We rent kitchen machines to bento shops and supermarket delis across Japan. We need a countertop machine that portions cooked rice and presses it into triangular rice balls. Our units move from shop to shop and are run by part-timers, so they get hard use. We would take 200 a year.

One person takes the balls off by hand and needs at least 900 an hour, up to three hours a day, 300 days a year. Ball weight must be adjustable from 50 to 90 g and hold within 5 g. Our film bags take a rounded triangle 75 mm across. Our cooks want 150 N of pressing force in all at the end of the stroke. One filling should be at least 7 kg, and the rice should not go cold during a short pause.

The counter gives 370 mm of width, 700 mm of depth and 820 mm of height. Two people carry the machine, so 65 kg is the limit. Supply is 100 V, 50 or 60 Hz, with a rated input of 150 W. The kitchen is steamy, and the outside is wiped with a wet cloth. Everything that touches rice must come off by hand, without tools, for the sink, and must meet the food-contact rules.

Hands are always close to this machine. A trapped finger must not meet the force of a motor.

We can pay 1.2 million yen a unit, tooling included. We assume you have what any food machinery maker has in house or on call: foundries, moulders, plastics formers, machining, sheet metal and tube work, welding, rubber, plating and painting, and electronics assembly.

# The design

**From 900 an hour to a 2.4 s cycle**

At 900 balls an hour each may take 4 s, and that includes the hand. I let the machine make one in 2.4 s and then wait for the ball to be taken. With 0.5 s before it restarts, the hand has 1.1 s.

The rice has to be loosened, metered, dropped, pressed and handed over. I stack the first three steps so that gravity helps, and run the rest from rear to front. A turntable with four cavities would be about 220 mm across and would leave each ball in a hole, to be pushed out. I choose a belt with a split mould. The halves move apart, and the ball lies free on the belt. There are three cavities 84 mm apart: fill, preform and finish.

The finished cavity is 74.5 mm across. Each half opens 32 mm from 7.5 mm off centre, so the ball passes with 39.5 − 37.25 = 2.25 mm on each side.

**Metering**

A shutter alone would drop whatever had settled on it, which cannot hold 5 g. So a fluted roller meters the rice through a 5 mm channel into a closed chute, and the shutter only releases it. The roller turns 250° for 100 g. A comb strips its flutes.

Above it a 108 mm spiral lies in a V-shaped tub and brings rice to the outlet. If all 7 kg dragged on the coil with its full weight, that would be 69 N × 0.05 m = 3.4 N m. Its worm gearmotor gives 5. The roller's motor gives 3 N m, or 86 N at the rim. What sticky rice asks there needs a test.

**Springs press, the motor lifts**

A crank that pushed the punches down would have almost unlimited force near the bottom, with a finger or an overfilled mould under it. So the 23 mm crank only lifts the post, 46 mm, and a spring presses it down. The spring gives 130 N at the bottom. The moving parts weigh about 20 N, which makes 150 N.

Moulds and shutter follow the same rule: cams open them, springs shut them. The mould spring pulls with 145 N at 57 mm from the lever's pivot, and the half is driven at 125.5 mm, so it shuts with 66 N. Wide open it is about 84 N.

Separate motors for press, moulds and shutter would add cost and could lose their timing. One 24 V gearmotor turns the crank shaft, and a chain turns the camshaft at the same speed. The worst moment is about 45° after the bottom. Stretching the mould spring takes 200 N × 32 mm/rad = 6.4 N m, and lifting the post 163 N × 16 mm/rad = 2.6 N m. That is 9.0 N m before friction, against 10 rated and 16 peak. The coupling carries 16.

**Holding the moulds and the punches**

The mould halves reach 359 mm ahead of their sliders. Preloaded ball carriages on one rail guide them, but I do not let the rail carry that overhang alone. An ear on each carrier slides on an acetal cap on a stud, 82 mm behind the base's front.

The post stands beside the moulds, so an arm reaches over them and leaves the front open. At the finish punch, 150 N acts 150 mm from the post: 22.5 N m. That gives 56 MPa in the 16 mm post, which is of hardened stainless steel, and 313 N on each of two ball bushes 72 mm apart. Their tube is pressed into the guide block and honed there, because the press fit narrows its bore. The arm is a 12 mm aluminium plate, stressed to about 23 MPa at its clamping holes. The punches hang on M10 rods with setting nuts, which set the ball's thickness.

The belt motor gives 1.3 N m at a radius of 40.5 mm, or 32 N. The belt carries only three balls over a smooth steel bed, but under tension it also drags round the bed's fixed nose. That drag is not in the sum and has to be measured. The motor hangs on the drum's shaft with a torque arm in rubber, so nothing needs aligning.

**Materials and processes at 200 a year**

Bulkhead and cam plate are milled from 10 mm aluminium. In steel they would add about 7.5 kg, which would use up most of the margin under 65 kg. Dowels and diamond pins locate the plates of the main drive on a 6 mm steel base plate. The uprights and most other sheet parts above the base are 304, laser-cut and bent.

Injection moulds for shells as large as the hopper would weigh on every unit at this volume. Hopper, liner, tub, seat and fascia are vacuum formed, which asks for draft, generous corners and routed openings. Moulds, punches, roller and shutter blades are milled or turned from acetal, the feed blocks from HDPE. Cams are pre-hardened alloy steel, and levers are laser-cut plate.

Motors, track rollers, rail, bearings, chain, belt, sensors and power supply are bought.

**Water, leads and hands**

The 24 V supply makes 50 or 60 Hz irrelevant. The electrics stand in a vented rear compartment under a sloped drip roof. The head's leads run between side walls and covers, and none crosses the forming bay. The tub has nothing electric on it; it stands over a heated panel that stays in the machine.

Lid, front plate and stop button each open the relay chain. Two sensor fans look across the way to the punches and stop the drives while a hand is there.

**Assembly and service**

Conveyor, bulkhead, press and cams are built up on the base plate; then come the main motor, base cover, uprights, electrics and head. Apart from the belt, what meets the rice goes in last. Hatches in the base give onto the press, the main motor and the belt motor, and windows behind the side covers onto sliders and springs.

**Check against the brief**

The model that follows still lacks the guard, the tray's switch, the spring's shim and the wider arm clamp named below, which hold up its release.

- 900 an hour: the machine's own pace is 25 a minute. To be tested with people, who have 1.1 s a ball.
- 50 to 90 g: at 0.78 g/cm³ the ball is 18 to 32 mm thick, and the rods have 20 mm of adjustment. To be tested, small balls above all: the lower the punches are set, the earlier they come down between halves that are still shutting.
- Within 5 g: to be tested.
- Triangle: the shut cavity is 74.5 mm across. To be tested, because only 66 N holds each half shut against the pressed rice, and a 15 mm gap between the halves stays open at the tip and the base.
- 150 N: 130 + 20 N only just reaches it at the post, with nothing in hand for the spring's tolerance. At the punches it falls a little short as drawn, and is to be tested there with the shim named below. The offset load rubs in the bushes; plain ones, with a friction coefficient of 0.05 to 0.1, would leave about 105 to 125 N, and a spring stiff enough to make that up would cost motor torque that I do not have. So the post runs in compact ball bushes: at a coefficient of 0.005 they leave 150 / 1.02 = 147 N, less the drag of wiper and seals, which is to be measured at the punches and made up with a little preload, by a shim under the spring that isn't in the model yet. Each 10 N of it asks 10 N × 16 mm = 0.16 N m more of the main motor, which makes 9.2 N m of the 10 rated, before friction.
- 7 kg: tub and liner hold about 12 L, and rice at 0.6 kg/L takes 11.7 L. Too close to call: to be tested, and the hopper made taller if it falls short.
- Warm rice: 25 W only slows cooling. To be tested.
- Size: met without the guard, 333 × 634 × 713 mm with screw heads, of 370 × 700 × 820. The cord's bend makes the depth 679 mm. With the hopper turned round it is 736 mm high.
- Mass: met by estimate, about 55 of 65 kg, without the guard.
- 150 W: met as a mean. Rated currents over the cycle come to about 116 W at 24 V, or 136 W at the plug with 85 % efficiency. That is without a wait; at 900 an hour the motors run 2.4 s in 4, which brings it to about 96 W, before board and sensors. Short peaks are higher.
- Steam and wet cloth: to be tested.
- Washing without tools: met for hopper, tub, spiral, feed parts, moulds and punches; the shutter's floor is washed on its block. To be tested for the belt, which opens at a pin joint.
- Food contact: materials chosen for it; certificates and tests are still to come.
- Trapped finger: met for shutting and pressing, where only springs act, though the press spring rises to about 220 N at the top, 240 with the weight, which the guard must keep fingers from too. Missed for opening, lifting and the belt, which motors drive. The sensor fans do not reach under the moulds, nor beside them and the punches, so every machine must have a guard that closes both ways, up to the head, comes off by hand and opens the relay chain when it does. With the crumb tray out, a hand also reaches belt and drum through the base, so the tray needs a switch in that chain. How far a finger still reaches through the ball's opening has to be worked out, within the 21 mm of depth and 37 mm of width that are left.
- Duty: about 0.8 million cycles a year. The lever springs' hooks are to be tested. The life of motors, ball bushes and relays has to be worked out; a hand drops the relays at every ball.
- Moves and hard use: to be tested, with transport and knocks.
- Price: not costed, which must be done before release, against 1.2 million yen with tooling. The single main motor, formed shells and bought drives serve it.

One more weak spot is the arm's clamp. A 150 N push at the punches asks about 2 kN of the M8 wing knob, or 3.2 N m by hand. A loosely turned knob will let the arm tip. Post head and arm must be widened outward before release: 22 mm beyond the knob's axis instead of 11 would nearly halve the pull.

design.py (build123d, millimetres) builds the pieces and their assembly, and ends with product, the parts list, where each made piece names the folder of its shop programs. Its other words: bodies: what moves as one, the first standing still; joins: how the copies of a body hold; joints: a tree, each at 0 in the pose drawn; couples: gears, screws, belts and cables; followers: pushed along until they touch; springs: their two ends; cables: drawn only; order: each copy with the way it comes from, and how far; show: about six seconds of the product at work; carries: the load of its use; yearly: how many are made in a year; spec: the ratings, loads, sizes and flows of such a product; drives: what moves each axis; tools: tool points with their payload. Part 1 of 5:

FILE: design.py
"""Countertop onigiri former: spiral and roller feed, shutter, indexing belt, split mould and a two-punch press."""

import functools
import math

from build123d import *


UP, DOWN, LEFT, RIGHT, FORE, AFT = (Vector(v) for v in ((0, 0, 1), (0, 0, -1), (-1, 0, 0), (1, 0, 0), (0, -1, 0), (0, 1, 0)))
SIDES = (-1, 1)  # of a pair, the first copy is the left one
LOW = (Align.CENTER, Align.CENTER, Align.MIN)
PITCH = {3: 0.5, 4: 0.7, 5: 0.8, 6: 1.0, 8: 1.25, 10: 1.5}
CLEAR = {3: 3.4, 4: 4.5, 5: 5.5, 6: 6.6, 8: 9.0, 10: 10.5}
SUNK = {3: 1.7, 4: 2.3}  # depth of the countersink for an ISO 10642 head
LEAD_IN = 0.4
EDGE_BREAK, LONG_EDGE = 0.2, 30  # cut edges of large sheet pieces are brushed off by so much; it is drawn on those that are longer than this
RUN, TIGHT = 0.05, 0.04  # what a running shaft is under, and a pressed one over, its hole
GRIP = 0.02  # what the seat of a bought pin, key or bearing is under size
CLINCH = {3: (4.2, 6.3, 1.5), 4: (5.4, 7.9, 2), 5: (6.4, 8.7, 2)}  # self-clinching nuts: hole, body, height

# Base
WIDTH, BASE_DEPTH = 330, 595
SKIRT_Z, DECK_Z, COVER_T = 34, 169, 1.5
UNDER_DECK = DECK_Z - COVER_T
FOOT_D, FOOT_H, FLOOR_T = 28, 35, 6
FLOOR_Z = FOOT_H + FLOOR_T
FEET = [(s * 149, y) for y in (22, BASE_DEPTH - 22) for s in SIDES]
SLOT_HALF, NOTCH_Z, NOTCH_HALF, NOTCH_FOOT_Z = 60, 140, 41, 126
BRACKET_W, BRACKET_T, BRACKET_OUT, BRACKET_Z = 30, 2.5, 23, (96, 122)
SOCKET_SLOTS = [(-16, 18, 68, 79), (20, 28.5, 62, 79)]  # for the tongue and the plug of the optional delivery table
FRONT_SCREW_X, FRONT_SCREW_Z = (-15, 15, 25), 56
SKIRT_SCREW_X = 100
HATCH_Z, HATCH, HATCH_OPENING, HATCH_SCREW = 106, (324, 118), (312, 88), (120, 51)  # in the rear face
SIDE_HATCH_AT, SIDE_HATCH, SIDE_HATCH_SCREW, HATCH_STRIP = (178, 125), (236, 74), (112, 28), (26, 3)  # flush in each side, for the press and the belt motor
TRAY_Y, TRAY_H, TRAY_T, TRAY_LEFT, TRAY_GRIP = (27, 275), 32, 1, -62, (60, 19)

# Frame
CHEEK_X, CHEEK_T, CHEEK_FRONT, CHEEK_SCREW_Y = 64.5, 8, 4, (14, 281)
PLATE_T, BULKHEAD_Y, CAM_PLATE_Y, MOTOR_PLATE_Y = 10, 286, 374, 440
BULKHEAD_BACK, CAM_PLATE_BACK = BULKHEAD_Y + PLATE_T, CAM_PLATE_Y + PLATE_T
BULKHEAD_TOP = 500
SHOULDER_HALF, PLATE_SCREW_X, DECK_SCREW_X = 150, (-135, 0, 135), 139
PLATE_DOWEL_X, FLOOR_DOWEL, DOWEL_SEAT = (-110, 110), (5, 16), 5.02
DIAMOND_SHANK, DIAMOND_HEAD = (5.01, FLOOR_T), (4.96, 10)  # ground, the shank to 5 m6
DIAMOND_LAND, DIAMOND_W = 0.8, 3.6  # its lands face front and rear, so the two holes' distance may be 0.15 off
BASE_WAY, BASE_WAY_D = (128, 95), 26  # cable way through bulkhead and cam plate
CHEEK_WAY = (15, 92)
WEB_X, WEB_T, UPRIGHT_X, UPRIGHT_Y = 123, 2, 152, 192
TOWER_BACK, TOWER_TOP = 566, 544
WEB_SCREW_Z = (200, 340, 480)
SIDE_T, SIDE_TOP, GRIP_Z, GRIP_W, GRIP_CORNER = 3, 552, (405, 431), 10, 3.5
SIDE_SCREWS = [(y, z) for y in (232, 536) for z in (205, 505)]
WEB_WAY, GROMMET_D, SMALL_GROMMET_D = (522, 365), 22, 14
SERVICE_Y, SERVICE_Z = (312, 462), (190, 445)  # a window behind each side cover gives onto carrier screws, sliders, springs and roller motor
WINDOW_X, WINDOW_Z, WINDOW, WINDOW_SCREW = 139, 195, 14, 16
LATCH_X, LATCH_Z, LATCH_STEP = (-150, -127), (336, 408), (-143, 381)
CATCH_SCREWS = [(203, z) for z in (394, 404, 414)]  # inside the left upright, for the catch of the guard
CATCH_SLOT_AT, CATCH_SLOT = (205, 352), (40, 8)  # and for its tongue
SPLASH_Y, SPLASH_X, SPLASH_Z, SPLASH_SCREW = 245, 91.5, (169.5, 228), (262, 16)
STOP_AT = (340, 460)
REAR_SCREW_X, REAR_SCREW_Z = 140, (195, 357, 519)

# Conveyor
BELT_W, BELT_T, BELT_Z, NOSE_Y, NOSE_R = 90, 1, 184, 12, 7
DRUM_D, DRUM_W, DRUM_Y, LAGGING, LAGGING_BORE = 80, 92, 244, 2, 74
DRUM_Z = BELT_Z - BELT_T - DRUM_D / 2
IDLER_D, IDLER_CROWN, IDLER_Y, IDLER_Z, AXLE_D, TAKE_UP = 30, 0.8, 38, 107, 8, 8  # the idler can move so far either way
BED_T, BED_HALF, BED_BACK, BED_RODS, BED_ROD_Z, BED_ROD_D = 2, 44, 222, (32, 98, 175), 145, 8
YOKE_T, YOKE_BRIDGE, YOKE_Y, YOKE_H = 4, 8, 10, 16
TENSION_HEAD, TENSION_TAPER = [(15, 7), (12, 4)], (2, 6)
TENSION_STUD, TENSION_SLEEVE = (6, 35), (10, 20)  # the head is that of a sleeve nut, which draws a stud in the yoke
DRUM_SET_X, DRUM_PIN_D = 56, 6
# The drum runs in a bearing in each cheek. Its motor hangs on the shaft, and a torque arm in a rubber buffer stops it turning
BELT_MOTOR_BOLTS, TORQUE_ARM, TORQUE_ARM_T, BUFFER_D, BUFFER_L = 10, 45, 2, 11, 6

# Mould set: a triangle of 54 inscribed circle, 73 across
STEP, FRONT_PUNCH_Y = 84, 53
STATIONS = [FRONT_PUNCH_Y + k * STEP for k in (-1, 0, 1, 2)]
PUNCH_R, PUNCH_CORNER, PREFORM_R, PREFORM_CORNER, PUNCH_PLAY = 27, 14, 25.5, 14, 0.75
PUNCH_T, BOSS_D, BOSS_H, PUNCH_Z, EASED = 10, 34, 10, (220, 229), 2
MOULD_X, MOULD_Y, MOULD_Z = (7.5, 49.5), (-35, 272), (185, 230)
MOUTH = [(33.5, MOULD_Y[0]), (MOULD_X[0], 5)]
HAND_OVER = 33  # the belt brings the finished ball so far toward the mouth, and goes on only when it has been taken
FUNNEL, COVE_X, COVE_Z, COVE_R, CAVITY_LEAD = 16, 20, 203, 24, 1.5
TRACK_X, TRACK_Z, TRACK_END = 48.5, 205, 160
STRIP_T, STRIP_X, STRIP_BACK = 2.5, 38.5, 280
CARRIER_T, CARRIER_Y, CARRIER_TOP = 8, (166, 350), 224
CARRIER_Z = MOULD_Z[0] + STRIP_T
DOUBLER_T, DOUBLER_Y, DOUBLER_Z = 10, 250, (190.5, 221)  # stiffens the carrier behind the splash guard
SHIELD_T, SHIELD_X, SHIELD_Z, HEEL_AT, HEEL_PIN = 3, (14, 88), (MOULD_Z[0], 232), (36, 208), (6, 24)  # covers the bulkhead's window; its pin holds the mould's heel
WING_NUT_AT = (176, 211)
ROLLER_D, ROLLER_Y, ROLLER_TOP, STUD_D, JOURNAL_D = 40, 82, 198, 12, 7
ROLLER_X = TRACK_X + ROLLER_D / 2
GLIDE_T, GLIDE_PLUG, STUD_RECESS = 3, (8, 2.5), 7  # the studs are screwed to the frame, and the carriers slide on their caps
MOULD_OPENS = 32  # the ball passes between the cavities with 2 mm to spare on each side

# Press
POST_X, POST_Y, POST_D, POST_END_D = -136, 117, 16, 12
POST_BUSH = (24, 30)  # compact ball bush: outside, length
SLEEVE_D, SLEEVE_FLAT, SLEEVE_TOP = 42, 16, 251
HEAD_W, HEAD_Z, HEAD_BACK, KNOB_Y, KNOB_TURN = 22, 303, 165, 149, 12
ARM_DOWEL_Y, ARM_DOWEL, ARM_DOWEL_OUT, LOCATE = 159, (5, 16), 5, 0.03  # with the post's spigot it locates the arm, each with so much play
ARM_Z, ARM_T, ARM_X, ARM_Y, ARM_LEG, ARM_FRONT = 328, 12, (-149, 30), (107, 165), -30, 37
ROD_SLEEVE_D, ROD_SLEEVE_H, ROD_OUT = 15, 46, 88
ROD_LENGTH, SPIGOT, PUNCH_PIN = 110, (8, 13), (3, 26)
TUBE_D, TUBE_TOP, GUIDE_Y, GUIDE_D, BLOCK_Z = 28, 243, 80, 12, 153
CRANK_R, CRANK_Y, CRANK_T = 23, 150, 12
STAND_Y, STAND_T, STAND_X, STAND_SCREW_X, STAND_DOWEL_X = 166, 12, (-152, -80), (-142, -90), (-130, -102)
RELIEF_D, RELIEF_WIRE, PILOT_D, PILOT_H = 36, 3, 28, 12
POST_FOOT_Z, GUIDE_EAR, PILLAR_X, PILLAR_Y, PRESS_YOKE_T = (43, 51), (20, 22), (27, 55), (-12, 18), 10  # about the post's axis
FOLLOWER_D, FOLLOWER_W, FOLLOWER_SHIM = 19, 9, 0.5  # track roller LR50/6

# Cam drive, all of it
SHAFT_Z, SHAFT_D, HEX_AF = 107, 15, 17
CHAIN_PITCH, TEETH, CHAIN_SPAN = 9.525, 20, 12  # ANSI 35
CRANK_X = -CHAIN_SPAN * CHAIN_PITCH
SPROCKET_Y, SPROCKET_W = 389, 18
COUPLING_Y, COUPLING_D, COUPLING_L, COUPLING_HUB = 408, 30, 35, 11  # jaw coupling, size 14
KEY, KEY_DEPTH = 5, 3  # DIN 6885
# The cams only open moulds and shutter. Springs shut them with 65 N (85 N when wide open), so they give way to a finger, and part by hand without power
CAM_R, CAM_T, CAM_GAP, CAM_WASHER = 27, 7, 10, 5.5
SHUTTER_CAM_Y = (BULKHEAD_BACK + CAM_WASHER, BULKHEAD_BACK + CAM_WASHER + CAM_T + CAM_GAP)
MOULD_CAM_Y = (CAM_PLATE_Y - CAM_WASHER - 2 * CAM_T - CAM_GAP, CAM_PLATE_Y - CAM_WASHER - CAM_T)
LEVER_T, PIVOT_X, PIVOT_Z, PIVOT_D, BUSH_D = 8, 56, 121, 10, 14
BUSH_BORE = PIVOT_D + 0.1  # as reamed; it closes to a running fit when the bush is pressed into its lever
SHUTTER_LEVER_Y, MOULD_LEVER_Y = (cams[1] - CAM_GAP / 2 for cams in (SHUTTER_CAM_Y, MOULD_CAM_Y))
CAM_BOX_Y = (BULKHEAD_BACK + CAM_PLATE_Y) / 2
FOLLOWER_RISE = 60  # over the level of the shaft: the left cam is the right one, set one flat on
FOLLOWER_AT = tuple(Vector(CAM_R + FOLLOWER_D / 2, 0).rotate(Axis.Z, FOLLOWER_RISE) + Vector(0, SHAFT_Z))[:2]
EAR_AT, LEVER_PIN_AT, LEVER_PIN_D, SHUTTER_PIN_L, MOULD_PIN_L = (90, 178), (40, 246.5), 8, 100, 20
SHUTTER_OPENS = 32
MOULD_TIMING, SHUTTER_TIMING = (3, 72, 240, 304), (145, 202, 205, 255)  # degrees from punches down: starts to open, open, starts to shut, shut
BELT_TIMING = (75, 110, 160)  # the belt starts; home, where all waits until the ball is taken; the belt has made its step
SPRING_OUT, SPRING_D, SPRING_WIRE, HOOK_D = 13, 16, 2.5, 5
SPRING_LENGTH = 2 * EAR_AT[0] + HOOK_D  # inside the hooks, which bear on the far side of each post's groove
RAIL_Z, RAIL_L, RAIL_H, RAIL_SINK, RAIL_SCREW_X = 283, 220, 15, 5.3, (-90, -30, 30, 90)  # profile rail HGR15
CARRIAGE, CARRIAGE_BOLTS = (61.4, 34, 28), 13  # HGH15CA
SLIDER_W, SLIDER_T, SLIDER_TOP = 36, 26, 301
CARRIAGE_X, SLIDER_Y = MOULD_X[1] - SLIDER_W / 2, BULKHEAD_BACK + CARRIAGE[2] + SLIDER_T / 2
CARRIER_SCREWS = [(SLIDER_Y + s * 6.5, sum(DOUBLER_Z) / 2) for s in SIDES]
CARRIER_DOWELS, CARRIER_DOWEL = [(SLIDER_Y, CARRIER_Z + 6), (SLIDER_Y, CARRIER_TOP - 6)], (5, 18)  # they set the carrier level; the screws only clamp it
DISC_D, DISC_T, DISC_FLAT = 104, 2, 4.5
MAIN_FRAME, MAIN_BOLTS, MOTOR_PLATE_SCREW_X, MOTOR_PLATE_DOWEL_X = 80, 33, (-148, -80), (-134, -94)

# Feed section
FRONT_PLATE_Y, FEED_Y, POCKET_Y = 178, 190, 262
FRONT_PLATE_HALF = [(40, 240), (40, 233), (108, 233), (108, 270), (121, 270), (121, 341), (97, 367)]
PIN_D, PIN_X, PIN_Z, PIN_LEG, PIN_R, PIN_DROOP = 8, 115, 265, 44, 8, (0, 13)
FEED_TOP, FEED_SPLIT, THROAT_Z, THROAT_HALF, FEED_HALF = 503, 446, 242, 107, 95  # all under the split slides out beneath the fascia
CHUTE_HALF, CHUTE_TOP, OUTLET_HALF, POCKET_R = 33, 304, 47, 10.5
TROUGH_HALF, TROUGH_BACK, TROUGH_DOWEL_AT, TROUGH_DOWEL, TROUGH_DOWEL_OUT = 65, 276, (56, 226), (6, 24), 10
FEED_ROLLER_AT, FEED_ROLLER_D, FLUTES, FLUTE_R = (16, 352), 70, 8, 11
CHANNEL, CHANNEL_ARC = 5, (195, 240)  # the only way past the roller: so wide, and one flute long
GROOVE_D, GROOVE_W, GROOVES = 46, 5, (14, 35, 56)  # for the teeth of the comb that strips the flutes
COMB_TOOTH, COMB_ARC, COMB_Z, COMB_PEG_AT, COMB_PEG = 3, (255, 305), 296, (34, 307), (10, 10)
FEED_SHAFT_D, HUB_D, HUB_BACK, DRIVE_PIN_Y, NOSE_D = 14, 33, 283, 277, 10
FEED_FRAME, FEED_BOLTS, HOUSING_L, FEED_SET_Y = 70, 29, 40, 322
BLADE_T, BLADE_W, BLADE_WAY, BLADE_GRIP = 10, 58, 94, (217, 236)  # the pin bears on the blade only in the middle of the chute
SHUTTER_FLOOR_SCREWS = [(s * 100.5, y) for s in SIDES for y in (205, 270)]
MAGNET_SEAT = (5.8, 3.6)  # for a 6 x 3 magnet
LEVEL_WALL, DOWEL_DEPTH, TIE_ROD = 2, 24, (6, 135)
TIE_AT, DOWEL_AT, LEVEL_AT, PLATE_MAGNET_AT = (75, 434), (84, 310), (-12, 425), (114, 316)

# Spiral, all of it. It lies slanted along the tub's floor, loosens the rice and brings it forward to the outlet.
# It runs in a bush at each end of the tub, which takes its thrust too; the gearbox only turns it, by a spindle that pulls out from behind
SPIRAL_LEAN = 5
SPIRAL_FACE = Plane((0, 493, 590), x_dir=LEFT, z_dir=AFT.rotate(Axis.X, SPIRAL_LEAN))  # of its gearbox
COIL_R, COIL_WIRE, COIL_PITCH, COIL_TURNS, COIL_START = 50, 8, 58, 4, 48
SPOKE_ANGLES, SPOKE_L = range(30, 360 * COIL_TURNS, 270), 44
SPIRAL_D, SPIRAL_L, SPIRAL_AHEAD = 16, 297, 21.3  # its rear end lies so far ahead of the gearbox
SPIRAL_NOSE, SPIRAL_NECK, SPIRAL_TILT = (15.75, 5, 2), (12, 7), 5  # a short journal with a long lead-in, on a neck, so that the spiral tilts out of its front bush
SPINDLE_AF, SPINDLE_HEX, SPINDLE_NOSE, SPINDLE_MAGNET = 10, 14, (9.5, 3), (8, 3)
SPINDLE_LAND, SPINDLE_D, SPINDLE_FLAT, SPINDLE_HEAD, SPINDLE_BEHIND = 12, 15, 6.5, (24, 8), 48  # its head begins so far behind the gearbox's face
SEAL_BOSS, SEAL_BOSS_STEP, SEAL_BOSS_AHEAD, SPINDLE_SEAL, REAR_BUSH = (30, 15), (24, 6), 5, (22, 7), (14, 6, 20, 1)  # the bush: outside, length, flange across and thick
NOSE_BOSS, NOSE_BOSS_AHEAD, FRONT_BUSH = (25, 20), 308, (18, 12)
WORM_HALF, WORM_Y, WORM_T, WORM_BOLTS = 26, (-33, 24), 36, [(s * 18, y) for s in SIDES for y in (-20, 15)]
SPIRAL_BRACKET_T, SPIRAL_BRACKET_Y, SPIRAL_BRACKET_HALF = 4, 492, 141
PRONG_X, PRONG_W, PRONG_TOP, PRONG_SLOT = 110, 20, 40, (22.4, 5.4)  # two prongs of the gearbox's bracket locate the tub by its rim

# Head and hopper
WALL = 3  # of the vacuum-formed shells
WING_LEAN, POD_LEAN, POD_BOW = 9, 19, 1100
POD_BEAD = (5, 9)  # a rounded shoulder blends the screen's pod into each wing: so wide and so high
WING_FACE = Plane((0, 117, 450), x_dir=RIGHT, z_dir=FORE.rotate(Axis.X, -WING_LEAN))
POD_FACE = Plane((0, 79, 451), x_dir=RIGHT, z_dir=FORE.rotate(Axis.X, -POD_LEAN))
FASCIA_TOP, FASCIA_FOOT, WING_HALF, SHOULDER_Z, BROW_HALF, POD_HALF = 551, 450, 126, 516, 153, 85
TAB_Z, TAB_X, TAB_SCREW, DIMPLE = 433, (124, 149), (139, 443), (108, 43)
SCREEN_S, SCREEN_WINDOW, SCREEN_BEVEL, SCREEN_BODY, SCREEN_SET = 60, (105, 54), 3.5, (114, 70, 24), 4.8
SCREEN_SCREWS = [(s * 26, 28) for s in SIDES]
# Three eyes look down and forward from under the screen: one onto the waiting ball, and two with fans that close the way to punches and moulds
EYE, EYE_SCREWS, EYE_LEAN, EYE_SHELF = (16, 20, 10), [(s * 4.5, 0) for s in SIDES], 27, (75, 23)
HAND_EYE_X, HAND_EYE_TURN, BALL_EYE_X, BALL_EYE_TURN = 66, 3, 46, 6  # the fans are turned outward, so that they just miss the arm
EYE_WINDOWS = [(-HAND_EYE_X, 106, 18, 14), (HAND_EYE_X, 106, 18, 14), (BALL_EYE_X - 1, 118, 18, 14)]  # in the fascia's underside
HOOK_Z, HOOK_NECK, HOOK_LIP, HOOK_DROP = 490, (12, 14), 5, 6  # the fascia hangs in the uprights
HOPPER_Y, HOPPER_HALF, HOPPER_Z, HOPPER_DRAFT, HOPPER_CORNER, ARCH_R = 343, (157, 213), (590, 713), 1.9, 16, 1600
RECESS, LEDGE_W, TAB_HALF = 4, 11, 47
LID_Z, LID_HALF, LID_TAB = HOPPER_Z[1] - RECESS, (140, 196), 218
LID_DOTS = [(s * 135, -165) for s in SIDES]
LID_SWITCH_AT, LID_SWITCH_TOP, LID_MAGNET, HOLDER = (34, 191.5), 686, (15, 5), (22, 7)  # one under each grip, in series
LID_SWITCHES = [(s * LID_SWITCH_AT[0], HOPPER_Y + s * LID_SWITCH_AT[1]) for s in SIDES]
SEAT_HALF, SEAT_TOP, SEAT_DRAFT, SEAT_CORNER = (146.3, 202), 622, 1.3, 12
SEAT_OPENING, SEAT_SCREWS = (124, 166, 490), [(s * 134, y) for y in (215, 499, 515) for s in SIDES]  # the rear four also hold the spiral's bracket
LUG, LUG_Y, HOPPER_RISE = (12, 14, 16), (-130, 85), 23.3  # turned round, the lugs miss their notches and the hopper stands higher
SEAT_NOTCH = (54, 578)  # in its rear wall, for the fingers that pull the spindle
TUB_TOP, TUB_RIM, TUB_R = SEAT_TOP + WALL, (152, 208), 6  # the rim centres the hopper
LUG_Z = TUB_TOP - HOPPER_RISE
LINER = [(122, 130, 602), (123, 134.5, 628), (128.5, 186, 712)]  # half sizes at each height: it leads rice and condensate into the tub, with the hopper either way round
LINER_CORNER, LINER_FLANGE, LINER_NOTCH = 20, (138, 194), (13, 179)
TUB_FLOOR_Z, TUB_SHELF_Z = FEED_TOP + WALL + 0.5, 521
TUB_SIDE_VIEW = [(162, TUB_TOP + 12), (182, TUB_FLOOR_Z), (272, TUB_FLOOR_Z), (335, 517), (375, TUB_SHELF_Z), (479, TUB_SHELF_Z), (483, TUB_TOP + 12)]
TUB_END_VIEW = [(56, TUB_FLOOR_Z - 2), (134, 604), (135.5, TUB_TOP + 14)]  # its sides fall to the spiral at 52 degrees
# The heater is fixed to the frame, and the tub lifts off it, all of it
HEATER_T, HEATER_GAP, HEATER_HALF, HEATER_LEGS = 3, 0.3, (65, 61, 54), (40, 56)  # half widths of the shelf and of both slopes; lengths up the wall and down the second slope
HEATER_TOP = TUB_SHELF_Z - WALL - HEATER_GAP
HEATER_Z = HEATER_TOP - HEATER_T
HEATER_SCREWS, HEATER_WALL_SCREW = {3: (55, 458), 4: (55, 396)}, (50, 554)
HEATER_ARM_Y, HEATER_WINDOW, HEATER_ARM_SCREWS = (381, 433), (46, 388, 464), [(y, 503) for y in (392, 422)]  # of its bracket
CUTOUT_X, CUTOUT_Y, CUTOUT_SCREW, MAT, MAT_Y = 24, 396, 8, (84, 44), 435

# Electrics, all of it
PANEL_Y, PANEL_T, PANEL_Z, PANEL_SCREW = 478, 2, (190, 504), (492, (225, 480))
PANEL_BACK, PANEL_WAY = PANEL_Y + PANEL_T, (60, 477)  # the way lies aside of the spiral's spindle
SUPPLY_AT, FILTER_AT, EARTH_AT, COVER_EARTH_AT = (-32, 250), (78, 225), (78, 275), (112, 240)
ROOF, ROOF_FALL = 85, 14
BOARD_Z, BOARD, BOARD_STANDS = 395, (170, 100, 1.6), 12
BOARD_HOLES = [(x, s * y) for x, y in ((-80, 45), (0, 33), (80, 45)) for s in SIDES]
BOARD_Y = PANEL_Y + BOARD_STANDS
FAN_AT, BREAKER_AT, SWITCH_AT, GLAND_AT = (-70, 490), (70, 300), (20, 300), (70, 205)
REAR_T, THIN_T = 1.5, 1.5
# Plugs on the board: the middle of each, in the board's own x and y
PLUGS = {"supply": (66, -41), "main": (42, -42), "belt": (15, -43), "home": (-5, -43), "ball": (-20, -43), "table": (-35, -43), "guard": (-50, -43), "plate": (-64, -43),
         "screen": (64, 43), "fan": (49, 43), "spiral": (30, 43), "roller": (8, 43), "level": (-11, 43), "heater": (-28, 43), "lid": (-48, 43), "stop": (-62, 43)}


# ---------------------------------------------------------------- features

def facing(point, way):
    """The place at a point whose z runs along way."""
    return Location(Plane(point, z_dir=way))


def across(y):
    """The upright plane at y, seen from the front: its x and y are the product's x and z."""
    return Plane.XZ.offset(-y)


def mirrored(half):
    """A whole outline from its right half."""
    return [*half, *((-x, y) for x, y in reversed(half))]


def block(x, y, z, mode=Mode.ADD):
    """A box between two values on each axis."""
    with Locations((min(x), min(y), min(z))):
        Box(*(abs(b - a) for a, b in (x, y, z)), align=Align.MIN, mode=mode)


def holes(points, way, d, depth, mode=Mode.SUBTRACT):
    with Locations(*(facing(p, way) for p in points)):
        Cylinder(d / 2, depth, align=LOW, mode=mode)


def bosses(points, way, d, height):
    holes(points, way, d, height, Mode.ADD)


def seats(points, way, d, depth, lead=LEAD_IN):
    """Bores with a lead-in."""
    holes(points, way, d, depth)
    with Locations(*(facing(p, way) for p in points)):
        Cone(d / 2 + lead, d / 2, lead, align=LOW, mode=Mode.SUBTRACT)


def tapped(points, way, size, screwed):
    """Blind threads for a screw that goes in so far: tapped two pitches, and drilled four and a half pitches, past its tip."""
    holes(points, way, size, screwed + 2 * PITCH[size])
    holes(points, way, size - PITCH[size], screwed + 4.5 * PITCH[size])


def dowel_holes(xs, t):
    """Blind reamed holes in the foot of a plate that stands on the base plate."""
    holes([(x, FLOOR_Z, t / 2) for x in xs], AFT, DOWEL_SEAT, FLOOR_DOWEL[1] - FLOOR_T + 2)


def outline(points, corner=0):
    """A polygon with rounded corners."""
    with BuildSketch() as sketch:
        Polygon(*points, align=None)
        if corner:
            fillet(sketch.vertices(), corner)
    return sketch.sketch if sketch.faces()[0].normal_at().Z > 0 else Sketch([-sketch.faces()[0]])


def flange(edge, out, toward, width, t, leg, angle=90, radius=None):
    """A bent flange. edge: the middle of the flat's edge, on the face inside the bend; out: the way the flat runs; toward: the side it folds to; leg: the straight after the bend."""
    r, a = radius or t, math.radians(angle)
    on = lambda q, turn: Vector(q * math.sin(turn), r - q * math.cos(turn))
    run = Vector(math.cos(a), math.sin(a)) * leg
    with BuildSketch(Plane(edge, x_dir=out, z_dir=out.cross(toward))) as section:
        with BuildLine():
            ThreePointArc(on(r, 0), on(r, a / 2), on(r, a))
            Polyline(on(r, a), on(r, a) + run, on(r + t, a) + run, on(r + t, a))
            ThreePointArc(on(r + t, a), on(r + t, a / 2), on(r + t, 0))
            Line(on(r + t, 0), on(r, 0))
        make_face()
    extrude(section.sketch, amount=width / 2, both=True)


def break_edges(part, t, size, over=LONG_EDGE):
    """Chamfers the long cut edges of a sheet t thick, on both of its faces. With size 0 it stays as the laser leaves it."""
    narrow = lambda face: 2 * face.area < t * sum(e.length for e in face.edges())
    cut = {e for face in part.faces() if narrow(face) for e in face.edges() if e.length > over and not e.is_closed}
    if size:
        chamfer([e for face in part.faces() if not narrow(face) for e in face.edges() if e in cut], size)


def stepped(steps, edge=LEAD_IN):
    """The (r, z) outline of steps (diameter, length) along z from 0, with every outer corner chamfered."""
    points, z = [], 0
    for k, (d, length) in enumerate(steps):
        r, c = d / 2, min(edge, length / 3)
        before, after = (steps[j][0] / 2 if 0 <= j < len(steps) else 0 for j in (k - 1, k + 1))
        points += [(r - c, z), (r, z + c)] if before < r - c else [(r, z)]
        z += length
        points += [(r, z - c), (r - c, z)] if after < r - c else [(r, z)]
    return points


def turned(steps, bore=0, edge=LEAD_IN):
    """A turned body along z from 0; a bore goes right through, with a lead-in at each end."""
    outer, r = stepped(steps, edge), bore / 2
    top, c = outer[-1][1], min(LEAD_IN, (min(steps[0][0], steps[-1][0]) - bore) / 6)
    inner = [(r + c, top), (r, top - c), (r, c), (r + c, 0)] if bore else [(0, top), (0, 0)]
    revolve(Plane.XZ * outline(outer + inner), Axis.Z)


def groove(d, z0, z1):
    revolve(Plane.XZ * outline([(d / 2, z0), (2 * d, z0), (2 * d, z1), (d / 2, z1)]), Axis.Z, mode=Mode.SUBTRACT)


def hexagon(af, z0, z1, mode=Mode.ADD):
    with BuildSketch(Plane.XY.offset(z0)) as section:
        RegularPolygon(af / 2, 6, major_radius=False)
    extrude(section.sketch, amount=z1 - z0, mode=mode)


def triangle(inside, corner):
    """The rice ball's outline about its middle, one tip to the rear."""
    with BuildSketch() as sketch:
        RegularPolygon(inside, 3, major_radius=False, rotation=90)
        fillet(sketch.vertices(), corner)
    return sketch.sketch


def link(*eyes):
    """A lever's outline: circles (x, y, r), each joined to the next by its tangents."""
    with BuildSketch() as sketch:
        for (x0, y0, r0), (x1, y1, r1) in zip(eyes, eyes[1:]):
            along, spread = math.atan2(y1 - y0, x1 - x0), math.acos((r0 - r1) / math.hypot(x1 - x0, y1 - y0))
            rim = lambda x, y, r, s: (x + r * math.cos(along + s * spread), y + r * math.sin(along + s * spread))
            Polygon(rim(x0, y0, r0, -1), rim(x1, y1, r1, -1), rim(x1, y1, r1, 1), rim(x0, y0, r0, 1), align=None)
        for x, y, r in eyes:
            with Locations((x, y)):
                Circle(r)
    return sketch.sketch


def keyway(z0, z1):
    """A DIN 6885 keyway in a shaft along z, open toward +y."""
    with BuildSketch(Plane((0, SHAFT_D / 2 - KEY_DEPTH, (z0 + z1) / 2), x_dir=UP, z_dir=AFT)) as slot:
        SlotOverall(z1 - z0, KEY - GRIP)
    extrude(slot.sketch, amount=KEY, mode=Mode.SUBTRACT)


def square(centre, half):
    return [(centre[0] + a * half, centre[1] + b * half) for a in SIDES for b in SIDES]


def polar(centre, r, angle):
    return tuple(Vector(centre) + Vector(r, 0).rotate(Axis.Z, angle))[:2]


def at_y(y, points):
    return [(x, y, z) for x, z in points]


def at_x(x, points):
    return [(x, y, z) for y, z in points]


def at_z(z, points):
    return [(x, y, z) for x, y in points]


def pair(x, z):
    return [(-x, z), (x, z)]


# ---------------------------------------------------------------- base and frame

CHEEK_SCREWS = [(s * (CHEEK_X + CHEEK_T / 2), y) for s in SIDES for y in CHEEK_SCREW_Y]
FLOOR_SCREWS = [*((x, BULKHEAD_Y + PLATE_T / 2) for x in PLATE_SCREW_X),
                *((x, STAND_Y + STAND_T / 2) for x in STAND_SCREW_X), (POST_X, GUIDE_Y), *((x, CAM_PLATE_Y + PLATE_T / 2) for x in PLATE_SCREW_X),
                *((x, MOTOR_PLATE_Y + PLATE_T / 2) for x in MOTOR_PLATE_SCREW_X)]
DECK_SCREWS = [(s * DECK_SCREW_X, y + PLATE_T / 2) for s in SIDES for y in (BULKHEAD_Y, CAM_PLATE_Y)]
DISC_Y = SPROCKET_Y + SPROCKET_W
HOME_SCREWS = [(s * 16, DISC_Y + DISC_T / 2) for s in SIDES]
FLOOR_DOWELS = [(x, y) for xs, y in ((PLATE_DOWEL_X, BULKHEAD_Y + PLATE_T / 2), (STAND_DOWEL_X, STAND_Y + STAND_T / 2),
                                     (PLATE_DOWEL_X, CAM_PLATE_Y + PLATE_T / 2), (MOTOR_PLATE_DOWEL_X, MOTOR_PLATE_Y + PLATE_T / 2)) for x in xs]
RAIL_SCREWS = [(x, RAIL_Z) for x in RAIL_SCREW_X]
SIDE_HATCH_SCREWS = [(SIDE_HATCH_AT[0] + a * SIDE_HATCH_SCREW[0], SIDE_HATCH_AT[1] + b * SIDE_HATCH_SCREW[1]) for a in SIDES for b in SIDES]
SKIRT_SCREWS = pair(SKIRT_SCREW_X, FOOT_H + FLOOR_T / 2 + 1)
HATCH_SCREWS = [p for s in SIDES for p in pair(HATCH_SCREW[0], HATCH_Z + s * HATCH_SCREW[1])]


def make_base_plate(edge=EDGE_BREAK):
    half, front, back = WIDTH / 2 - COVER_T - 0.5, COVER_T + 0.5, BASE_DEPTH - COVER_T
    with BuildPart() as part:
        extrude(outline([(-half, front), (half, front), (half, back), (-half, back)], 4), amount=FLOOR_T)
        holes(at_z(0, FEET), UP, 6, FLOOR_T)
        holes(at_z(0, CHEEK_SCREWS), UP, CLEAR[4], FLOOR_T)
        holes(at_z(0, FLOOR_SCREWS), UP, CLEAR[5], FLOOR_T)
        seats(at_z(0, FLOOR_DOWELS), UP, FLOOR_DOWEL[0] - GRIP, FLOOR_T)  # the pins are driven in from below
        holes(at_z(0, HOME_SCREWS), UP, CLEAR[3], FLOOR_T)
        tapped([(x, back, FLOOR_T / 2) for x, _ in SKIRT_SCREWS], FORE, 3, 6.5)
        with BuildSketch():  # air inlet beside the main motor
            with Locations((10, 505)), GridLocations(16, 0, 7, 1):
                SlotOverall(90, 7, rotation=90)
        extrude(amount=FLOOR_T, mode=Mode.SUBTRACT)
        break_edges(part, FLOOR_T, edge)
    return part.part


def diamond():
    """The rhombus whose four sides are the flats of the diamond pin's head."""
    land = Vector(DIAMOND_LAND, math.sqrt(DIAMOND_HEAD[0] ** 2 - DIAMOND_LAND ** 2)) / 2
    tip = land.Y * DIAMOND_W / (DIAMOND_W - DIAMOND_LAND)
    return outline([(DIAMOND_W / 2, 0), (0, tip), (-DIAMOND_W / 2, 0), (0, -tip)])


def make_diamond_pin():
    """A round shank as long as the base plate is thick, and a head that bears only on two lands, toward +y and -y."""
    with BuildPart() as part:
        turned([DIAMOND_SHANK, DIAMOND_HEAD])
        with BuildSketch(Plane.XY.offset(DIAMOND_SHANK[1])):
            Circle(DIAMOND_SHANK[0])
            add(diamond(), mode=Mode.SUBTRACT)
        extrude(amount=DIAMOND_HEAD[1], mode=Mode.SUBTRACT)
    return part.part


def make_base_cover(edge=EDGE_BREAK):
    half, bend = WIDTH / 2, 2 * COVER_T
    leg = DECK_Z - bend - SKIRT_Z
    with BuildPart() as part:
        block((bend - half, half - bend), (bend, BASE_DEPTH - bend), (UNDER_DECK, DECK_Z))
        for y, out in ((bend, FORE), (BASE_DEPTH - bend, AFT)):
            flange((0, y, UNDER_DECK), out, DOWN, WIDTH - 2 * bend, COVER_T, leg)
        for y in (0, BASE_DEPTH - COVER_T):  # the end faces cover the sides' edges
            block((-half, half), (y, y + COVER_T), (SKIRT_Z, DECK_Z - bend - 1))
        for s in SIDES:
            flange((s * (half - bend), BASE_DEPTH / 2, UNDER_DECK), RIGHT * s, DOWN, BASE_DEPTH - 2 * bend, COVER_T, leg)
            block((s * half, s * (half - COVER_T)), (COVER_T + 0.3, BASE_DEPTH - COVER_T - 0.3), (SKIRT_Z, DECK_Z - bend - 1))
        notch = outline(mirrored([(NOTCH_HALF, NOTCH_FOOT_Z), (SLOT_HALF, NOTCH_Z), (SLOT_HALF, DECK_Z + 1)]))
        extrude(across(BULKHEAD_Y) * notch, amount=BULKHEAD_Y, mode=Mode.SUBTRACT)
        block((-WEB_X - 0.5, WEB_X + 0.5), (BULKHEAD_Y - 0.5, TOWER_BACK - 4), (UNDER_DECK, DECK_Z), Mode.SUBTRACT)
        holes([(POST_X, POST_Y, DECK_Z)], DOWN, TUBE_D + 1, COVER_T)
        holes(at_z(DECK_Z, DECK_SCREWS), DOWN, CLEAR[5], COVER_T)
        holes(at_z(DECK_Z, pair(ROLLER_X, ROLLER_Y)), DOWN, CLEAR[4], COVER_T)
        for x0, x1, z0, z1 in SOCKET_SLOTS:
            block((x0, x1), (0, COVER_T), (z0, z1), Mode.SUBTRACT)
        holes([(x, 0, FRONT_SCREW_Z) for x in FRONT_SCREW_X], AFT, CLEAR[4], COVER_T)
        holes([(0, 0, IDLER_Z)], AFT, CLEAR[TENSION_STUD[0]], COVER_T)
        block((half - COVER_T, half), (TRAY_Y[0] - 1, TRAY_Y[1] + 1), (FLOOR_Z - 0.5, FLOOR_Z + TRAY_H + 1), Mode.SUBTRACT)
        with BuildSketch(Plane.YZ), Locations(SIDE_HATCH_AT):
            RectangleRounded(SIDE_HATCH[0] + 1, SIDE_HATCH[1] + 1, 4.5)
        extrude(amount=half, both=True, mode=Mode.SUBTRACT)
        holes(at_y(BASE_DEPTH, HATCH_SCREWS), FORE, CLINCH[3][0], COVER_T)
        with BuildSketch(across(BASE_DEPTH)):  # the way to main motor, chain and home sensor; open slots for the two rear screws
            with Locations((0, HATCH_Z)):
                RectangleRounded(*HATCH_OPENING, 3)
            with Locations(*((x, FOOT_H + FLOOR_T / 2 - 5) for x, _ in SKIRT_SCREWS)):
                SlotCenterToCenter(10, CLEAR[3], rotation=90)
        extrude(amount=COVER_T, mode=Mode.SUBTRACT)
        break_edges(part, COVER_T, edge, over=5)  # the short edges too: hands pass the notch and the slots
    return part.part


def make_base_hatch(edge=EDGE_BREAK):
    with BuildPart() as part:
        with BuildSketch():
            RectangleRounded(*HATCH, 4)
            with Locations(*((x, z - HATCH_Z) for x, z in HATCH_SCREWS)):
                Circle(CLEAR[3] / 2, mode=Mode.SUBTRACT)
        extrude(amount=COVER_T)
        break_edges(part, COVER_T, edge)
    return part.part


def make_side_hatch(edge=EDGE_BREAK):
    with BuildPart() as part:
        with BuildSketch():
            RectangleRounded(*SIDE_HATCH, 4)
            with GridLocations(2 * SIDE_HATCH_SCREW[0], 2 * SIDE_HATCH_SCREW[1], 2, 2):
                Circle(CLEAR[3] / 2, mode=Mode.SUBTRACT)
        extrude(amount=COVER_T)
        break_edges(part, COVER_T, edge)
    return part.part


def make_hatch_strip():
    """It is welded behind each end of a side hatch's opening."""
    with BuildPart() as part:
        Box(HATCH_STRIP[0], SIDE_HATCH[1], HATCH_STRIP[1], align=LOW)
        holes([(0, s * SIDE_HATCH_SCREW[1], 0) for s in SIDES], UP, 3, HATCH_STRIP[1])
    return part.part


def make_tension_bracket():
    bend = 2 * BRACKET_T
    with BuildPart() as part:
        block((-BRACKET_W / 2, BRACKET_W / 2), (bend - BRACKET_OUT, 0), (-BRACKET_T, 0))
        flange((0, bend - BRACKET_OUT, -BRACKET_T), FORE, DOWN, BRACKET_W, BRACKET_T, BRACKET_Z[1] - BRACKET_Z[0] - bend)
        holes([(0, -BRACKET_OUT, IDLER_Z - BRACKET_Z[1])], AFT, CLEAR[TENSION_SLEEVE[0]], BRACKET_T)
    return part.part


def make_crumb_tray(edge=EDGE_BREAK):
    length, width, bend = WIDTH / 2 - TRAY_LEFT, TRAY_Y[1] - TRAY_Y[0], 2 * TRAY_T
    with BuildPart() as part:
        Box(length - 2 * bend, width - 2 * bend, TRAY_T, align=LOW)
        for s in SIDES:
            flange((s * (length / 2 - bend), 0, TRAY_T), RIGHT * s, UP, width - 2 * bend - 1, TRAY_T, TRAY_H - bend)
            flange((0, s * (width / 2 - bend), TRAY_T), AFT * s, UP, length - 2 * bend - 1, TRAY_T, TRAY_H - bend)
        with BuildSketch(Plane.YZ), Locations((0, TRAY_H - 5 - TRAY_GRIP[1] / 2)):  # a slot for three fingers in each end
            SlotOverall(*TRAY_GRIP)
        extrude(amount=length / 2, both=True, mode=Mode.SUBTRACT)
        break_edges(part, TRAY_T, edge)
    return part.part


def cheek(inside, way):
    """What both cheeks share. x and y are the product's y and z; inside: the z of the face toward the drum."""
    extrude(outline([(CHEEK_FRONT, FLOOR_Z), (BULKHEAD_Y, FLOOR_Z), (BULKHEAD_Y, UNDER_DECK), (CHEEK_FRONT, UNDER_DECK)]), amount=CHEEK_T)
    holes([(y, BED_ROD_Z, 0) for y in BED_RODS], UP, CLEAR[4], CHEEK_T)
    with BuildSketch() as slot:
        with Locations((IDLER_Y, IDLER_Z)):
            SlotCenterToCenter(2 * TAKE_UP, AXLE_D + 0.2)
    extrude(slot.sketch, amount=CHEEK_T, mode=Mode.SUBTRACT)
    seats([(DRUM_Y, DRUM_Z, inside)], way, 24 - GRIP, 6)  # bearing 6901
    holes([(DRUM_Y, DRUM_Z, 0)], UP, 20, CHEEK_T)
    tapped([(y, FLOOR_Z, CHEEK_T / 2) for y in CHEEK_SCREW_Y], AFT, 4, 10)
    tapped([(ROLLER_Y, UNDER_DECK, CHEEK_T / 2)], FORE, 4, 8.5)


def make_left_cheek():
    with BuildPart() as part:
        cheek(CHEEK_T, DOWN)
    return part.part


def make_right_cheek():
    with BuildPart() as part:
        cheek(0, UP)
        holes([(DRUM_Y - TORQUE_ARM, DRUM_Z, 0)], UP, 4, CHEEK_T)
        holes(at_z(0, [CHEEK_WAY]), UP, 12, CHEEK_T)
        tray = outline([(TRAY_Y[0] - 1, FLOOR_Z - 10), (TRAY_Y[1] + 1, FLOOR_Z - 10), (TRAY_Y[1] + 1, FLOOR_Z + TRAY_H + 6), (TRAY_Y[0] - 1, FLOOR_Z + TRAY_H + 6)], 6)
        extrude(tray, amount=CHEEK_T, mode=Mode.SUBTRACT)
    return part.part


def cross_plate(half_outline):
    """What bulkhead and cam plate share. x and y are the product's x and z; z = 0 is the rear face."""
    extrude(outline(mirrored([(SHOULDER_HALF, FLOOR_Z), (SHOULDER_HALF, UNDER_DECK), *half_outline])), amount=PLATE_T)
    holes(at_z(0, [BASE_WAY]), UP, BASE_WAY_D, PLATE_T)
    tapped([(x, FLOOR_Z, PLATE_T / 2) for x in PLATE_SCREW_X], AFT, 5, 10)
    dowel_holes(PLATE_DOWEL_X, PLATE_T)
    tapped([(s * DECK_SCREW_X, UNDER_DECK, PLATE_T / 2) for s in SIDES], FORE, 5, 8.5)


def make_bulkhead():
    carrier = CARRIER_T + DOUBLER_T + MOULD_OPENS
    with BuildPart() as part:
        cross_plate([(WEB_X, UNDER_DECK), (WEB_X, BULKHEAD_TOP)])
        holes([(s * WEB_X, UNDER_DECK, 0) for s in SIDES], UP, 10, PLATE_T)  # corner reliefs
        seats([(0, SHAFT_Z, 0)], UP, 28 - GRIP, 7)  # bearing 6902
        holes([(0, SHAFT_Z, 0), (CRANK_X, SHAFT_Z, 0)], UP, 23, PLATE_T)
        seats(at_z(0, pair(PIVOT_X, PIVOT_Z) + pair(*DOWEL_AT)), UP, PIVOT_D - GRIP, PLATE_T)
        seats(at_z(0, [FEED_ROLLER_AT]), UP, 32, PLATE_T)  # lip seal
        holes(at_z(0, square(FEED_ROLLER_AT, FEED_BOLTS)), UP, 5, PLATE_T)
        holes(at_z(0, pair(*TIE_AT)), UP, TIE_ROD[0], PLATE_T)
        holes(at_z(0, pair(PIN_X, PIN_Z)), UP, PIN_D, PLATE_T)
        holes(at_z(0, [LEVEL_AT]), UP, 12, PLATE_T)
        holes(at_z(0, RAIL_SCREWS), UP, 4, PLATE_T)
        with BuildSketch():  # ways for the carriers and the shutter pins
            with Locations(*pair(MOULD_X[1] + carrier / 2, (CARRIER_Z + CARRIER_TOP) / 2)):
                RectangleRounded(carrier + 4, CARRIER_TOP - CARRIER_Z + 4, 5.2)
            with Locations(*pair(PIVOT_X, THROAT_Z + BLADE_T / 2)):
                SlotCenterToCenter(SHUTTER_OPENS, LEVER_PIN_D + 3)
        extrude(amount=PLATE_T, mode=Mode.SUBTRACT)
        for s in SIDES:
            tapped([(s * WEB_X, z, PLATE_T / 2) for z in WEB_SCREW_Z], LEFT * s, 5, 10)
    return part.part


def make_cam_plate():
    with BuildPart() as part:
        cross_plate([])
        seats([(0, SHAFT_Z, PLATE_T), (CRANK_X, SHAFT_Z, PLATE_T)], DOWN, 28 - GRIP, 7)  # bearings 6902
        holes([(0, SHAFT_Z, 0), (CRANK_X, SHAFT_Z, 0)], UP, 23, PLATE_T)
        seats(at_z(PLATE_T, pair(PIVOT_X, PIVOT_Z)), DOWN, PIVOT_D + 0.05, PLATE_T)
        with BuildSketch(), Locations(*pair(77, 72)):  # windows to clean the cam box through
            RectangleRounded(64, 28, 12)
        extrude(amount=PLATE_T, mode=Mode.SUBTRACT)
    return part.part


def make_motor_plate():
    half, centre = MAIN_FRAME / 2 + 4, (CRANK_X, SHAFT_Z)
    with BuildPart() as part:
        block((CRANK_X - half, CRANK_X + half), (FLOOR_Z, SHAFT_Z + half), (0, PLATE_T))
        fillet(part.edges().filter_by(Axis.Z).group_by(Axis.Y)[-1], 6)
        seats(at_z(0, [centre]), UP, 34, PLATE_T)  # the motor's pilot
        holes(at_z(0, square(centre, MAIN_BOLTS)), UP, 5, PLATE_T)
        tapped([(x, FLOOR_Z, PLATE_T / 2) for x in MOTOR_PLATE_SCREW_X], AFT, 5, 10)
        dowel_holes(MOTOR_PLATE_DOWEL_X, PLATE_T)
    return part.part

def make_crank_stand():
    with BuildPart() as part:
        block(STAND_X, (FLOOR_Z, BLOCK_Z), (0, STAND_T))
        seats([(CRANK_X, SHAFT_Z, 0)], UP, 28 - GRIP, 7)  # bearing 6902
        holes([(CRANK_X, SHAFT_Z, 0)], UP, 23, STAND_T)
        tapped([(x, FLOOR_Z, STAND_T / 2) for x in STAND_SCREW_X], AFT, 5, 10)
        dowel_holes(STAND_DOWEL_X, STAND_T)
        tapped([(x, BLOCK_Z, STAND_T / 2) for x in STAND_SCREW_X], FORE, 5, 11.5)
    return part.part


SWITCH_WAY, HEAD_WAY, LID_WAY = (222, PLATE_MAGNET_AT[1]), (138, 530), (LID_SWITCHES[1][1], 527)
PLATE_SWITCH_SCREWS = [(203, PLATE_MAGNET_AT[1] + s * 11) for s in SIDES]
SPLASH_SCREWS = [(SPLASH_SCREW[0], sum(SPLASH_Z) / 2 + s * SPLASH_SCREW[1]) for s in SIDES]
PANEL_SCREWS = [(PANEL_SCREW[0], z) for z in PANEL_SCREW[1]]


def upright(s, edge):
    """A side wall with its four flanges turned outward; the front flange is the upright."""
    bend, inside, out = 2 * WEB_T, s * (WEB_X + WEB_T), RIGHT * s
    y, z, leg = (UPRIGHT_Y + bend, TOWER_BACK - bend), (DECK_Z + bend, TOWER_TOP - bend), UPRIGHT_X - WEB_X - bend
    with BuildPart() as part:
        block((s * WEB_X, inside), y, z)
        for end, way in zip(y, (FORE, AFT)):
            flange((inside, end, sum(z) / 2), way, out, z[1] - z[0], WEB_T, leg)
        block((s * (WEB_X + bend + 1), s * UPRIGHT_X), (UPRIGHT_Y, UPRIGHT_Y + WEB_T), (DECK_Z + 0.2, z[0]))
        for end, way in zip(z, (DOWN, UP)):
            flange((inside, sum(y) / 2, end), way, out, y[1] - y[0] - 4, WEB_T, leg - 1)
        web = lambda points, d: holes(at_x(s * WEB_X, points), out, d, WEB_T)
        web([(BULKHEAD_Y + PLATE_T / 2, z) for z in WEB_SCREW_Z], CLEAR[5])
        web(SIDE_SCREWS, 7.1)  # self-clinching spacers
        web(SPLASH_SCREWS + HEATER_ARM_SCREWS, CLEAR[3])
        web(PANEL_SCREWS, CLEAR[4])
        web([WEB_WAY], GROMMET_D)
        with BuildSketch(Plane.YZ.offset(s * WEB_X)):
            with Locations((sum(SERVICE_Y) / 2, sum(SERVICE_Z) / 2)):
                RectangleRounded(SERVICE_Y[1] - SERVICE_Y[0], SERVICE_Z[1] - SERVICE_Z[0], 10)
            if s < 0:
                with Locations(CATCH_SLOT_AT):
                    RectangleRounded(*CATCH_SLOT, 1, rotation=90)
        extrude(amount=s * WEB_T, mode=Mode.SUBTRACT)
        holes([(x, y, DECK_Z) for x, y in DECK_SCREWS if x * s > 0], UP, CLEAR[5], WEB_T)
        holes([(x, y, TOWER_TOP) for x, y in SEAT_SCREWS if x * s > 0], DOWN, CLINCH[4][0], WEB_T)
        holes([(s * REAR_SCREW_X, TOWER_BACK, z) for z in REAR_SCREW_Z], FORE, CLINCH[4][0], WEB_T)
        holes([(s * TAB_SCREW[0], UPRIGHT_Y, TAB_SCREW[1])], AFT, CLINCH[5][0], WEB_T)
        holes([(s * HEAD_WAY[0], UPRIGHT_Y, HEAD_WAY[1])], AFT, SMALL_GROMMET_D, WEB_T)
        block([s * WINDOW_X + k * (HOOK_NECK[0] / 2 + 1) for k in SIDES], (UPRIGHT_Y, UPRIGHT_Y + WEB_T), (HOOK_Z - 0.6, HOOK_Z + HOOK_NECK[1] + HOOK_DROP + 2), Mode.SUBTRACT)
        if s > 0:
            web(PLATE_SWITCH_SCREWS, CLEAR[3])
            web([SWITCH_WAY, LID_WAY], SMALL_GROMMET_D)
            block((WINDOW_X - WINDOW / 2, WINDOW_X + WINDOW / 2), (UPRIGHT_Y, UPRIGHT_Y + WEB_T), (WINDOW_Z - WINDOW / 2, WINDOW_Z + WINDOW / 2), Mode.SUBTRACT)
            holes([(WINDOW_X, UPRIGHT_Y, WINDOW_Z + k * WINDOW_SCREW) for k in SIDES], AFT, CLEAR[3], WEB_T)
        else:
            web(CATCH_SCREWS, CLINCH[3][0])
        break_edges(part, WEB_T, edge)
    return part.part


def make_left_upright(edge=EDGE_BREAK):
    return upright(-1, edge)


def make_right_upright(edge=EDGE_BREAK):
    return upright(1, edge)


def side_cover(s):
    with BuildPart() as part:
        block((s * UPRIGHT_X, s * (UPRIGHT_X + SIDE_T)), (UPRIGHT_Y + 0.5, TOWER_BACK + REAR_T), (DECK_Z + 0.5, SIDE_TOP))
        flange((s * UPRIGHT_X, UPRIGHT_Y + 0.5, sum(GRIP_Z) / 2), FORE, LEFT * s, GRIP_Z[1] - GRIP_Z[0], SIDE_T, GRIP_W - 2 * SIDE_T)  # finger grip
        fillet(part.edges().filter_by(Axis.Y).group_by(lambda e: abs(e.center().X))[0], GRIP_CORNER)
        holes(at_x(s * UPRIGHT_X, SIDE_SCREWS), RIGHT * s, CLEAR[4], SIDE_T)
        if s > 0:
            holes(at_x(UPRIGHT_X, [STOP_AT]), RIGHT, 16.2, SIDE_T)
    return part.part


def make_left_cover():
    return side_cover(-1)


def make_right_cover():
    return side_cover(1)


def make_latch_plate():
    (x0, x1), (z0, z1), (x, z) = LATCH_X, LATCH_Z, LATCH_STEP
    with BuildPart() as part:
        extrude(outline([(x0, z0), (x1, z0), (x1, z1), (x, z1), (x, z), (x0, z)], 3), amount=THIN_T)
    return part.part


def make_splash_guard():
    """The right one, about its outer corner and its middle height."""
    t, height = THIN_T, SPLASH_Z[1] - SPLASH_Z[0]
    with BuildPart() as part:
        block((SPLASH_X - WEB_X, -2 * t), (0, t), (-height / 2, height / 2))
        flange((-2 * t, t, 0), RIGHT, AFT, height, t, 22)
        holes([(0, SPLASH_SCREW[0] - SPLASH_Y, s * SPLASH_SCREW[1]) for s in SIDES], LEFT, CLINCH[3][0], t)
    return part.part


REAR_SCREWS = [(s * REAR_SCREW_X, z) for s in SIDES for z in REAR_SCREW_Z]
BREAKER_SCREWS = [(BREAKER_AT[0], BREAKER_AT[1] + s * 26) for s in SIDES]


def make_rear_cover(edge=EDGE_BREAK):
    top = TOWER_TOP - REAR_T + 0.2
    with BuildPart() as part:
        with BuildSketch(across(TOWER_BACK + REAR_T)):
            with Locations((0, (DECK_Z + 0.5 + top) / 2)):
                Rectangle(2 * UPRIGHT_X - 1, top - DECK_Z - 0.5)
            with Locations(FAN_AT), GridLocations(8, 0, 7, 1):  # fan grille
                SlotOverall(42, 5, rotation=90, mode=Mode.SUBTRACT)
            with Locations((-45, 225)), GridLocations(10, 0, 12, 1):  # air inlet
                SlotOverall(50, 5, rotation=90, mode=Mode.SUBTRACT)
            with Locations(BREAKER_AT):
                Rectangle(24, 30, mode=Mode.SUBTRACT)
            with Locations(SWITCH_AT):
                Rectangle(19.2, 12.9, mode=Mode.SUBTRACT)
        extrude(amount=REAR_T)
        flange((0, TOWER_BACK, top), UP, FORE, 2 * UPRIGHT_X - 1, REAR_T, 18)
        holes(at_y(TOWER_BACK, REAR_SCREWS + square(FAN_AT, 25)), AFT, CLEAR[4], REAR_T)
        holes(at_y(TOWER_BACK, BREAKER_SCREWS), AFT, CLEAR[3], REAR_T)
        holes(at_y(TOWER_BACK, [GLAND_AT]), AFT, 16.2, REAR_T)
        holes(at_y(TOWER_BACK, [COVER_EARTH_AT]), AFT, 4, REAR_T)  # self-clinching stud
        break_edges(part, REAR_T, edge)
    return part.part


SUPPLY_SCREWS = [(SUPPLY_AT[0] + a * 39, SUPPLY_AT[1] + a * 16) for a in SIDES]
FILTER_SCREWS = [(FILTER_AT[0], FILTER_AT[1] + a * 15) for a in SIDES]
BOARD_SCREWS = [(-x, BOARD_Z + y) for x, y in BOARD_HOLES]


def make_electrics_panel():
    half = WEB_X - 2 * PANEL_T
    with BuildPart() as part:
        block((-half, half), (PANEL_Y, PANEL_BACK), PANEL_Z)
        for s in SIDES:
            flange((s * half, PANEL_BACK, sum(PANEL_Z) / 2), RIGHT * s, AFT, PANEL_Z[1] - PANEL_Z[0], PANEL_T, 19)
            holes(at_x(s * WEB_X, PANEL_SCREWS), LEFT * s, CLINCH[4][0], PANEL_T)
        flange((0, PANEL_BACK, PANEL_Z[1]), UP, AFT, 2 * half - 2, PANEL_T, ROOF, 90 - ROOF_FALL)  # reaches the rear cover, and sheds drips forward, away from the electrics
        holes(at_y(PANEL_Y, SUPPLY_SCREWS + FILTER_SCREWS), AFT, CLEAR[3], PANEL_T)
        holes(at_y(PANEL_Y, BOARD_SCREWS), AFT, 4.2, PANEL_T)  # self-clinching spacers
        holes(at_y(PANEL_Y, [EARTH_AT]), AFT, 4, PANEL_T)  # self-clinching stud
        holes(at_y(PANEL_Y, [PANEL_WAY]), AFT, GROMMET_D, PANEL_T)
    return part.part


def make_controller_board():
    with BuildPart() as part:
        with BuildSketch():
            Rectangle(*BOARD[:2])
            with Locations(*BOARD_HOLES):
                Circle(1.6, mode=Mode.SUBTRACT)
        extrude(amount=BOARD[2])
    return part.part


# ---------------------------------------------------------------- conveyor

BED_TOP = BELT_Z - BELT_T


def make_belt_bed():
    bend, sides = 2 * BED_T, (22, DRUM_Y - DRUM_D / 2 - 4)
    with BuildPart() as part:
        block((bend - BED_HALF, BED_HALF - bend), (NOSE_Y, BED_BACK), (BED_TOP - BED_T, BED_TOP))
        flange((0, NOSE_Y, BED_TOP - BED_T), FORE, DOWN, 2 * (BED_HALF - bend), BED_T, 10, 110, NOSE_R - BED_T)
        for s in SIDES:
            flange((s * (BED_HALF - bend), sum(sides) / 2, BED_TOP - BED_T), RIGHT * s, DOWN, sides[1] - sides[0], BED_T, BED_TOP - bend - BED_ROD_Z + 10)
        holes([(-BED_HALF, y, BED_ROD_Z) for y in BED_RODS], RIGHT, BED_ROD_D + 0.2, 2 * BED_HALF)
    return part.part


def make_bed_rod():
    with BuildPart() as part:
        turned([(BED_ROD_D, 2 * CHEEK_X)])
        tapped([(0, 0, 0)], UP, 4, 8)
        tapped([(0, 0, 2 * CHEEK_X)], DOWN, 4, 8)
    return part.part


def make_drive_drum():
    with BuildPart() as part:
        turned([(DRUM_D - 2 * LAGGING, DRUM_W)], SHAFT_D - 2 * TIGHT, 1)
        holes([(-DRUM_D / 2, 0, DRUM_W / 2)], RIGHT, DRUM_PIN_D - GRIP, DRUM_D)
    return part.part


def make_drum_shaft():
    """From its left end. The motor's shaft plugs into the right one."""
    with BuildPart() as part:
        turned([(12.01, 6), (SHAFT_D, 2 * CHEEK_X), (12.01, 6)])
        seats([(0, 0, 2 * (CHEEK_X + 6))], DOWN, 8, 23)
        holes([(-SHAFT_D, 0, CHEEK_X + 6)], RIGHT, DRUM_PIN_D - GRIP, 2 * SHAFT_D)
        holes([(0, 0, CHEEK_X + 6 + DRUM_SET_X)], AFT, 4, SHAFT_D)
    return part.part


def make_torque_arm():
    """About the motor's axis; the motor sits on its upper face."""
    with BuildPart() as part:
        extrude(link((0, 0, 18.5), (-TORQUE_ARM, 0, 10)), amount=TORQUE_ARM_T)
        holes([(0, 0, 0)], UP, 20.2, TORQUE_ARM_T)  # the motor's pilot
        holes([(-TORQUE_ARM, 0, 0)], UP, BUFFER_D, TORQUE_ARM_T)
        seats(at_z(0, square((0, 0), BELT_MOTOR_BOLTS)), UP, CLEAR[3], TORQUE_ARM_T, SUNK[3])
    return part.part
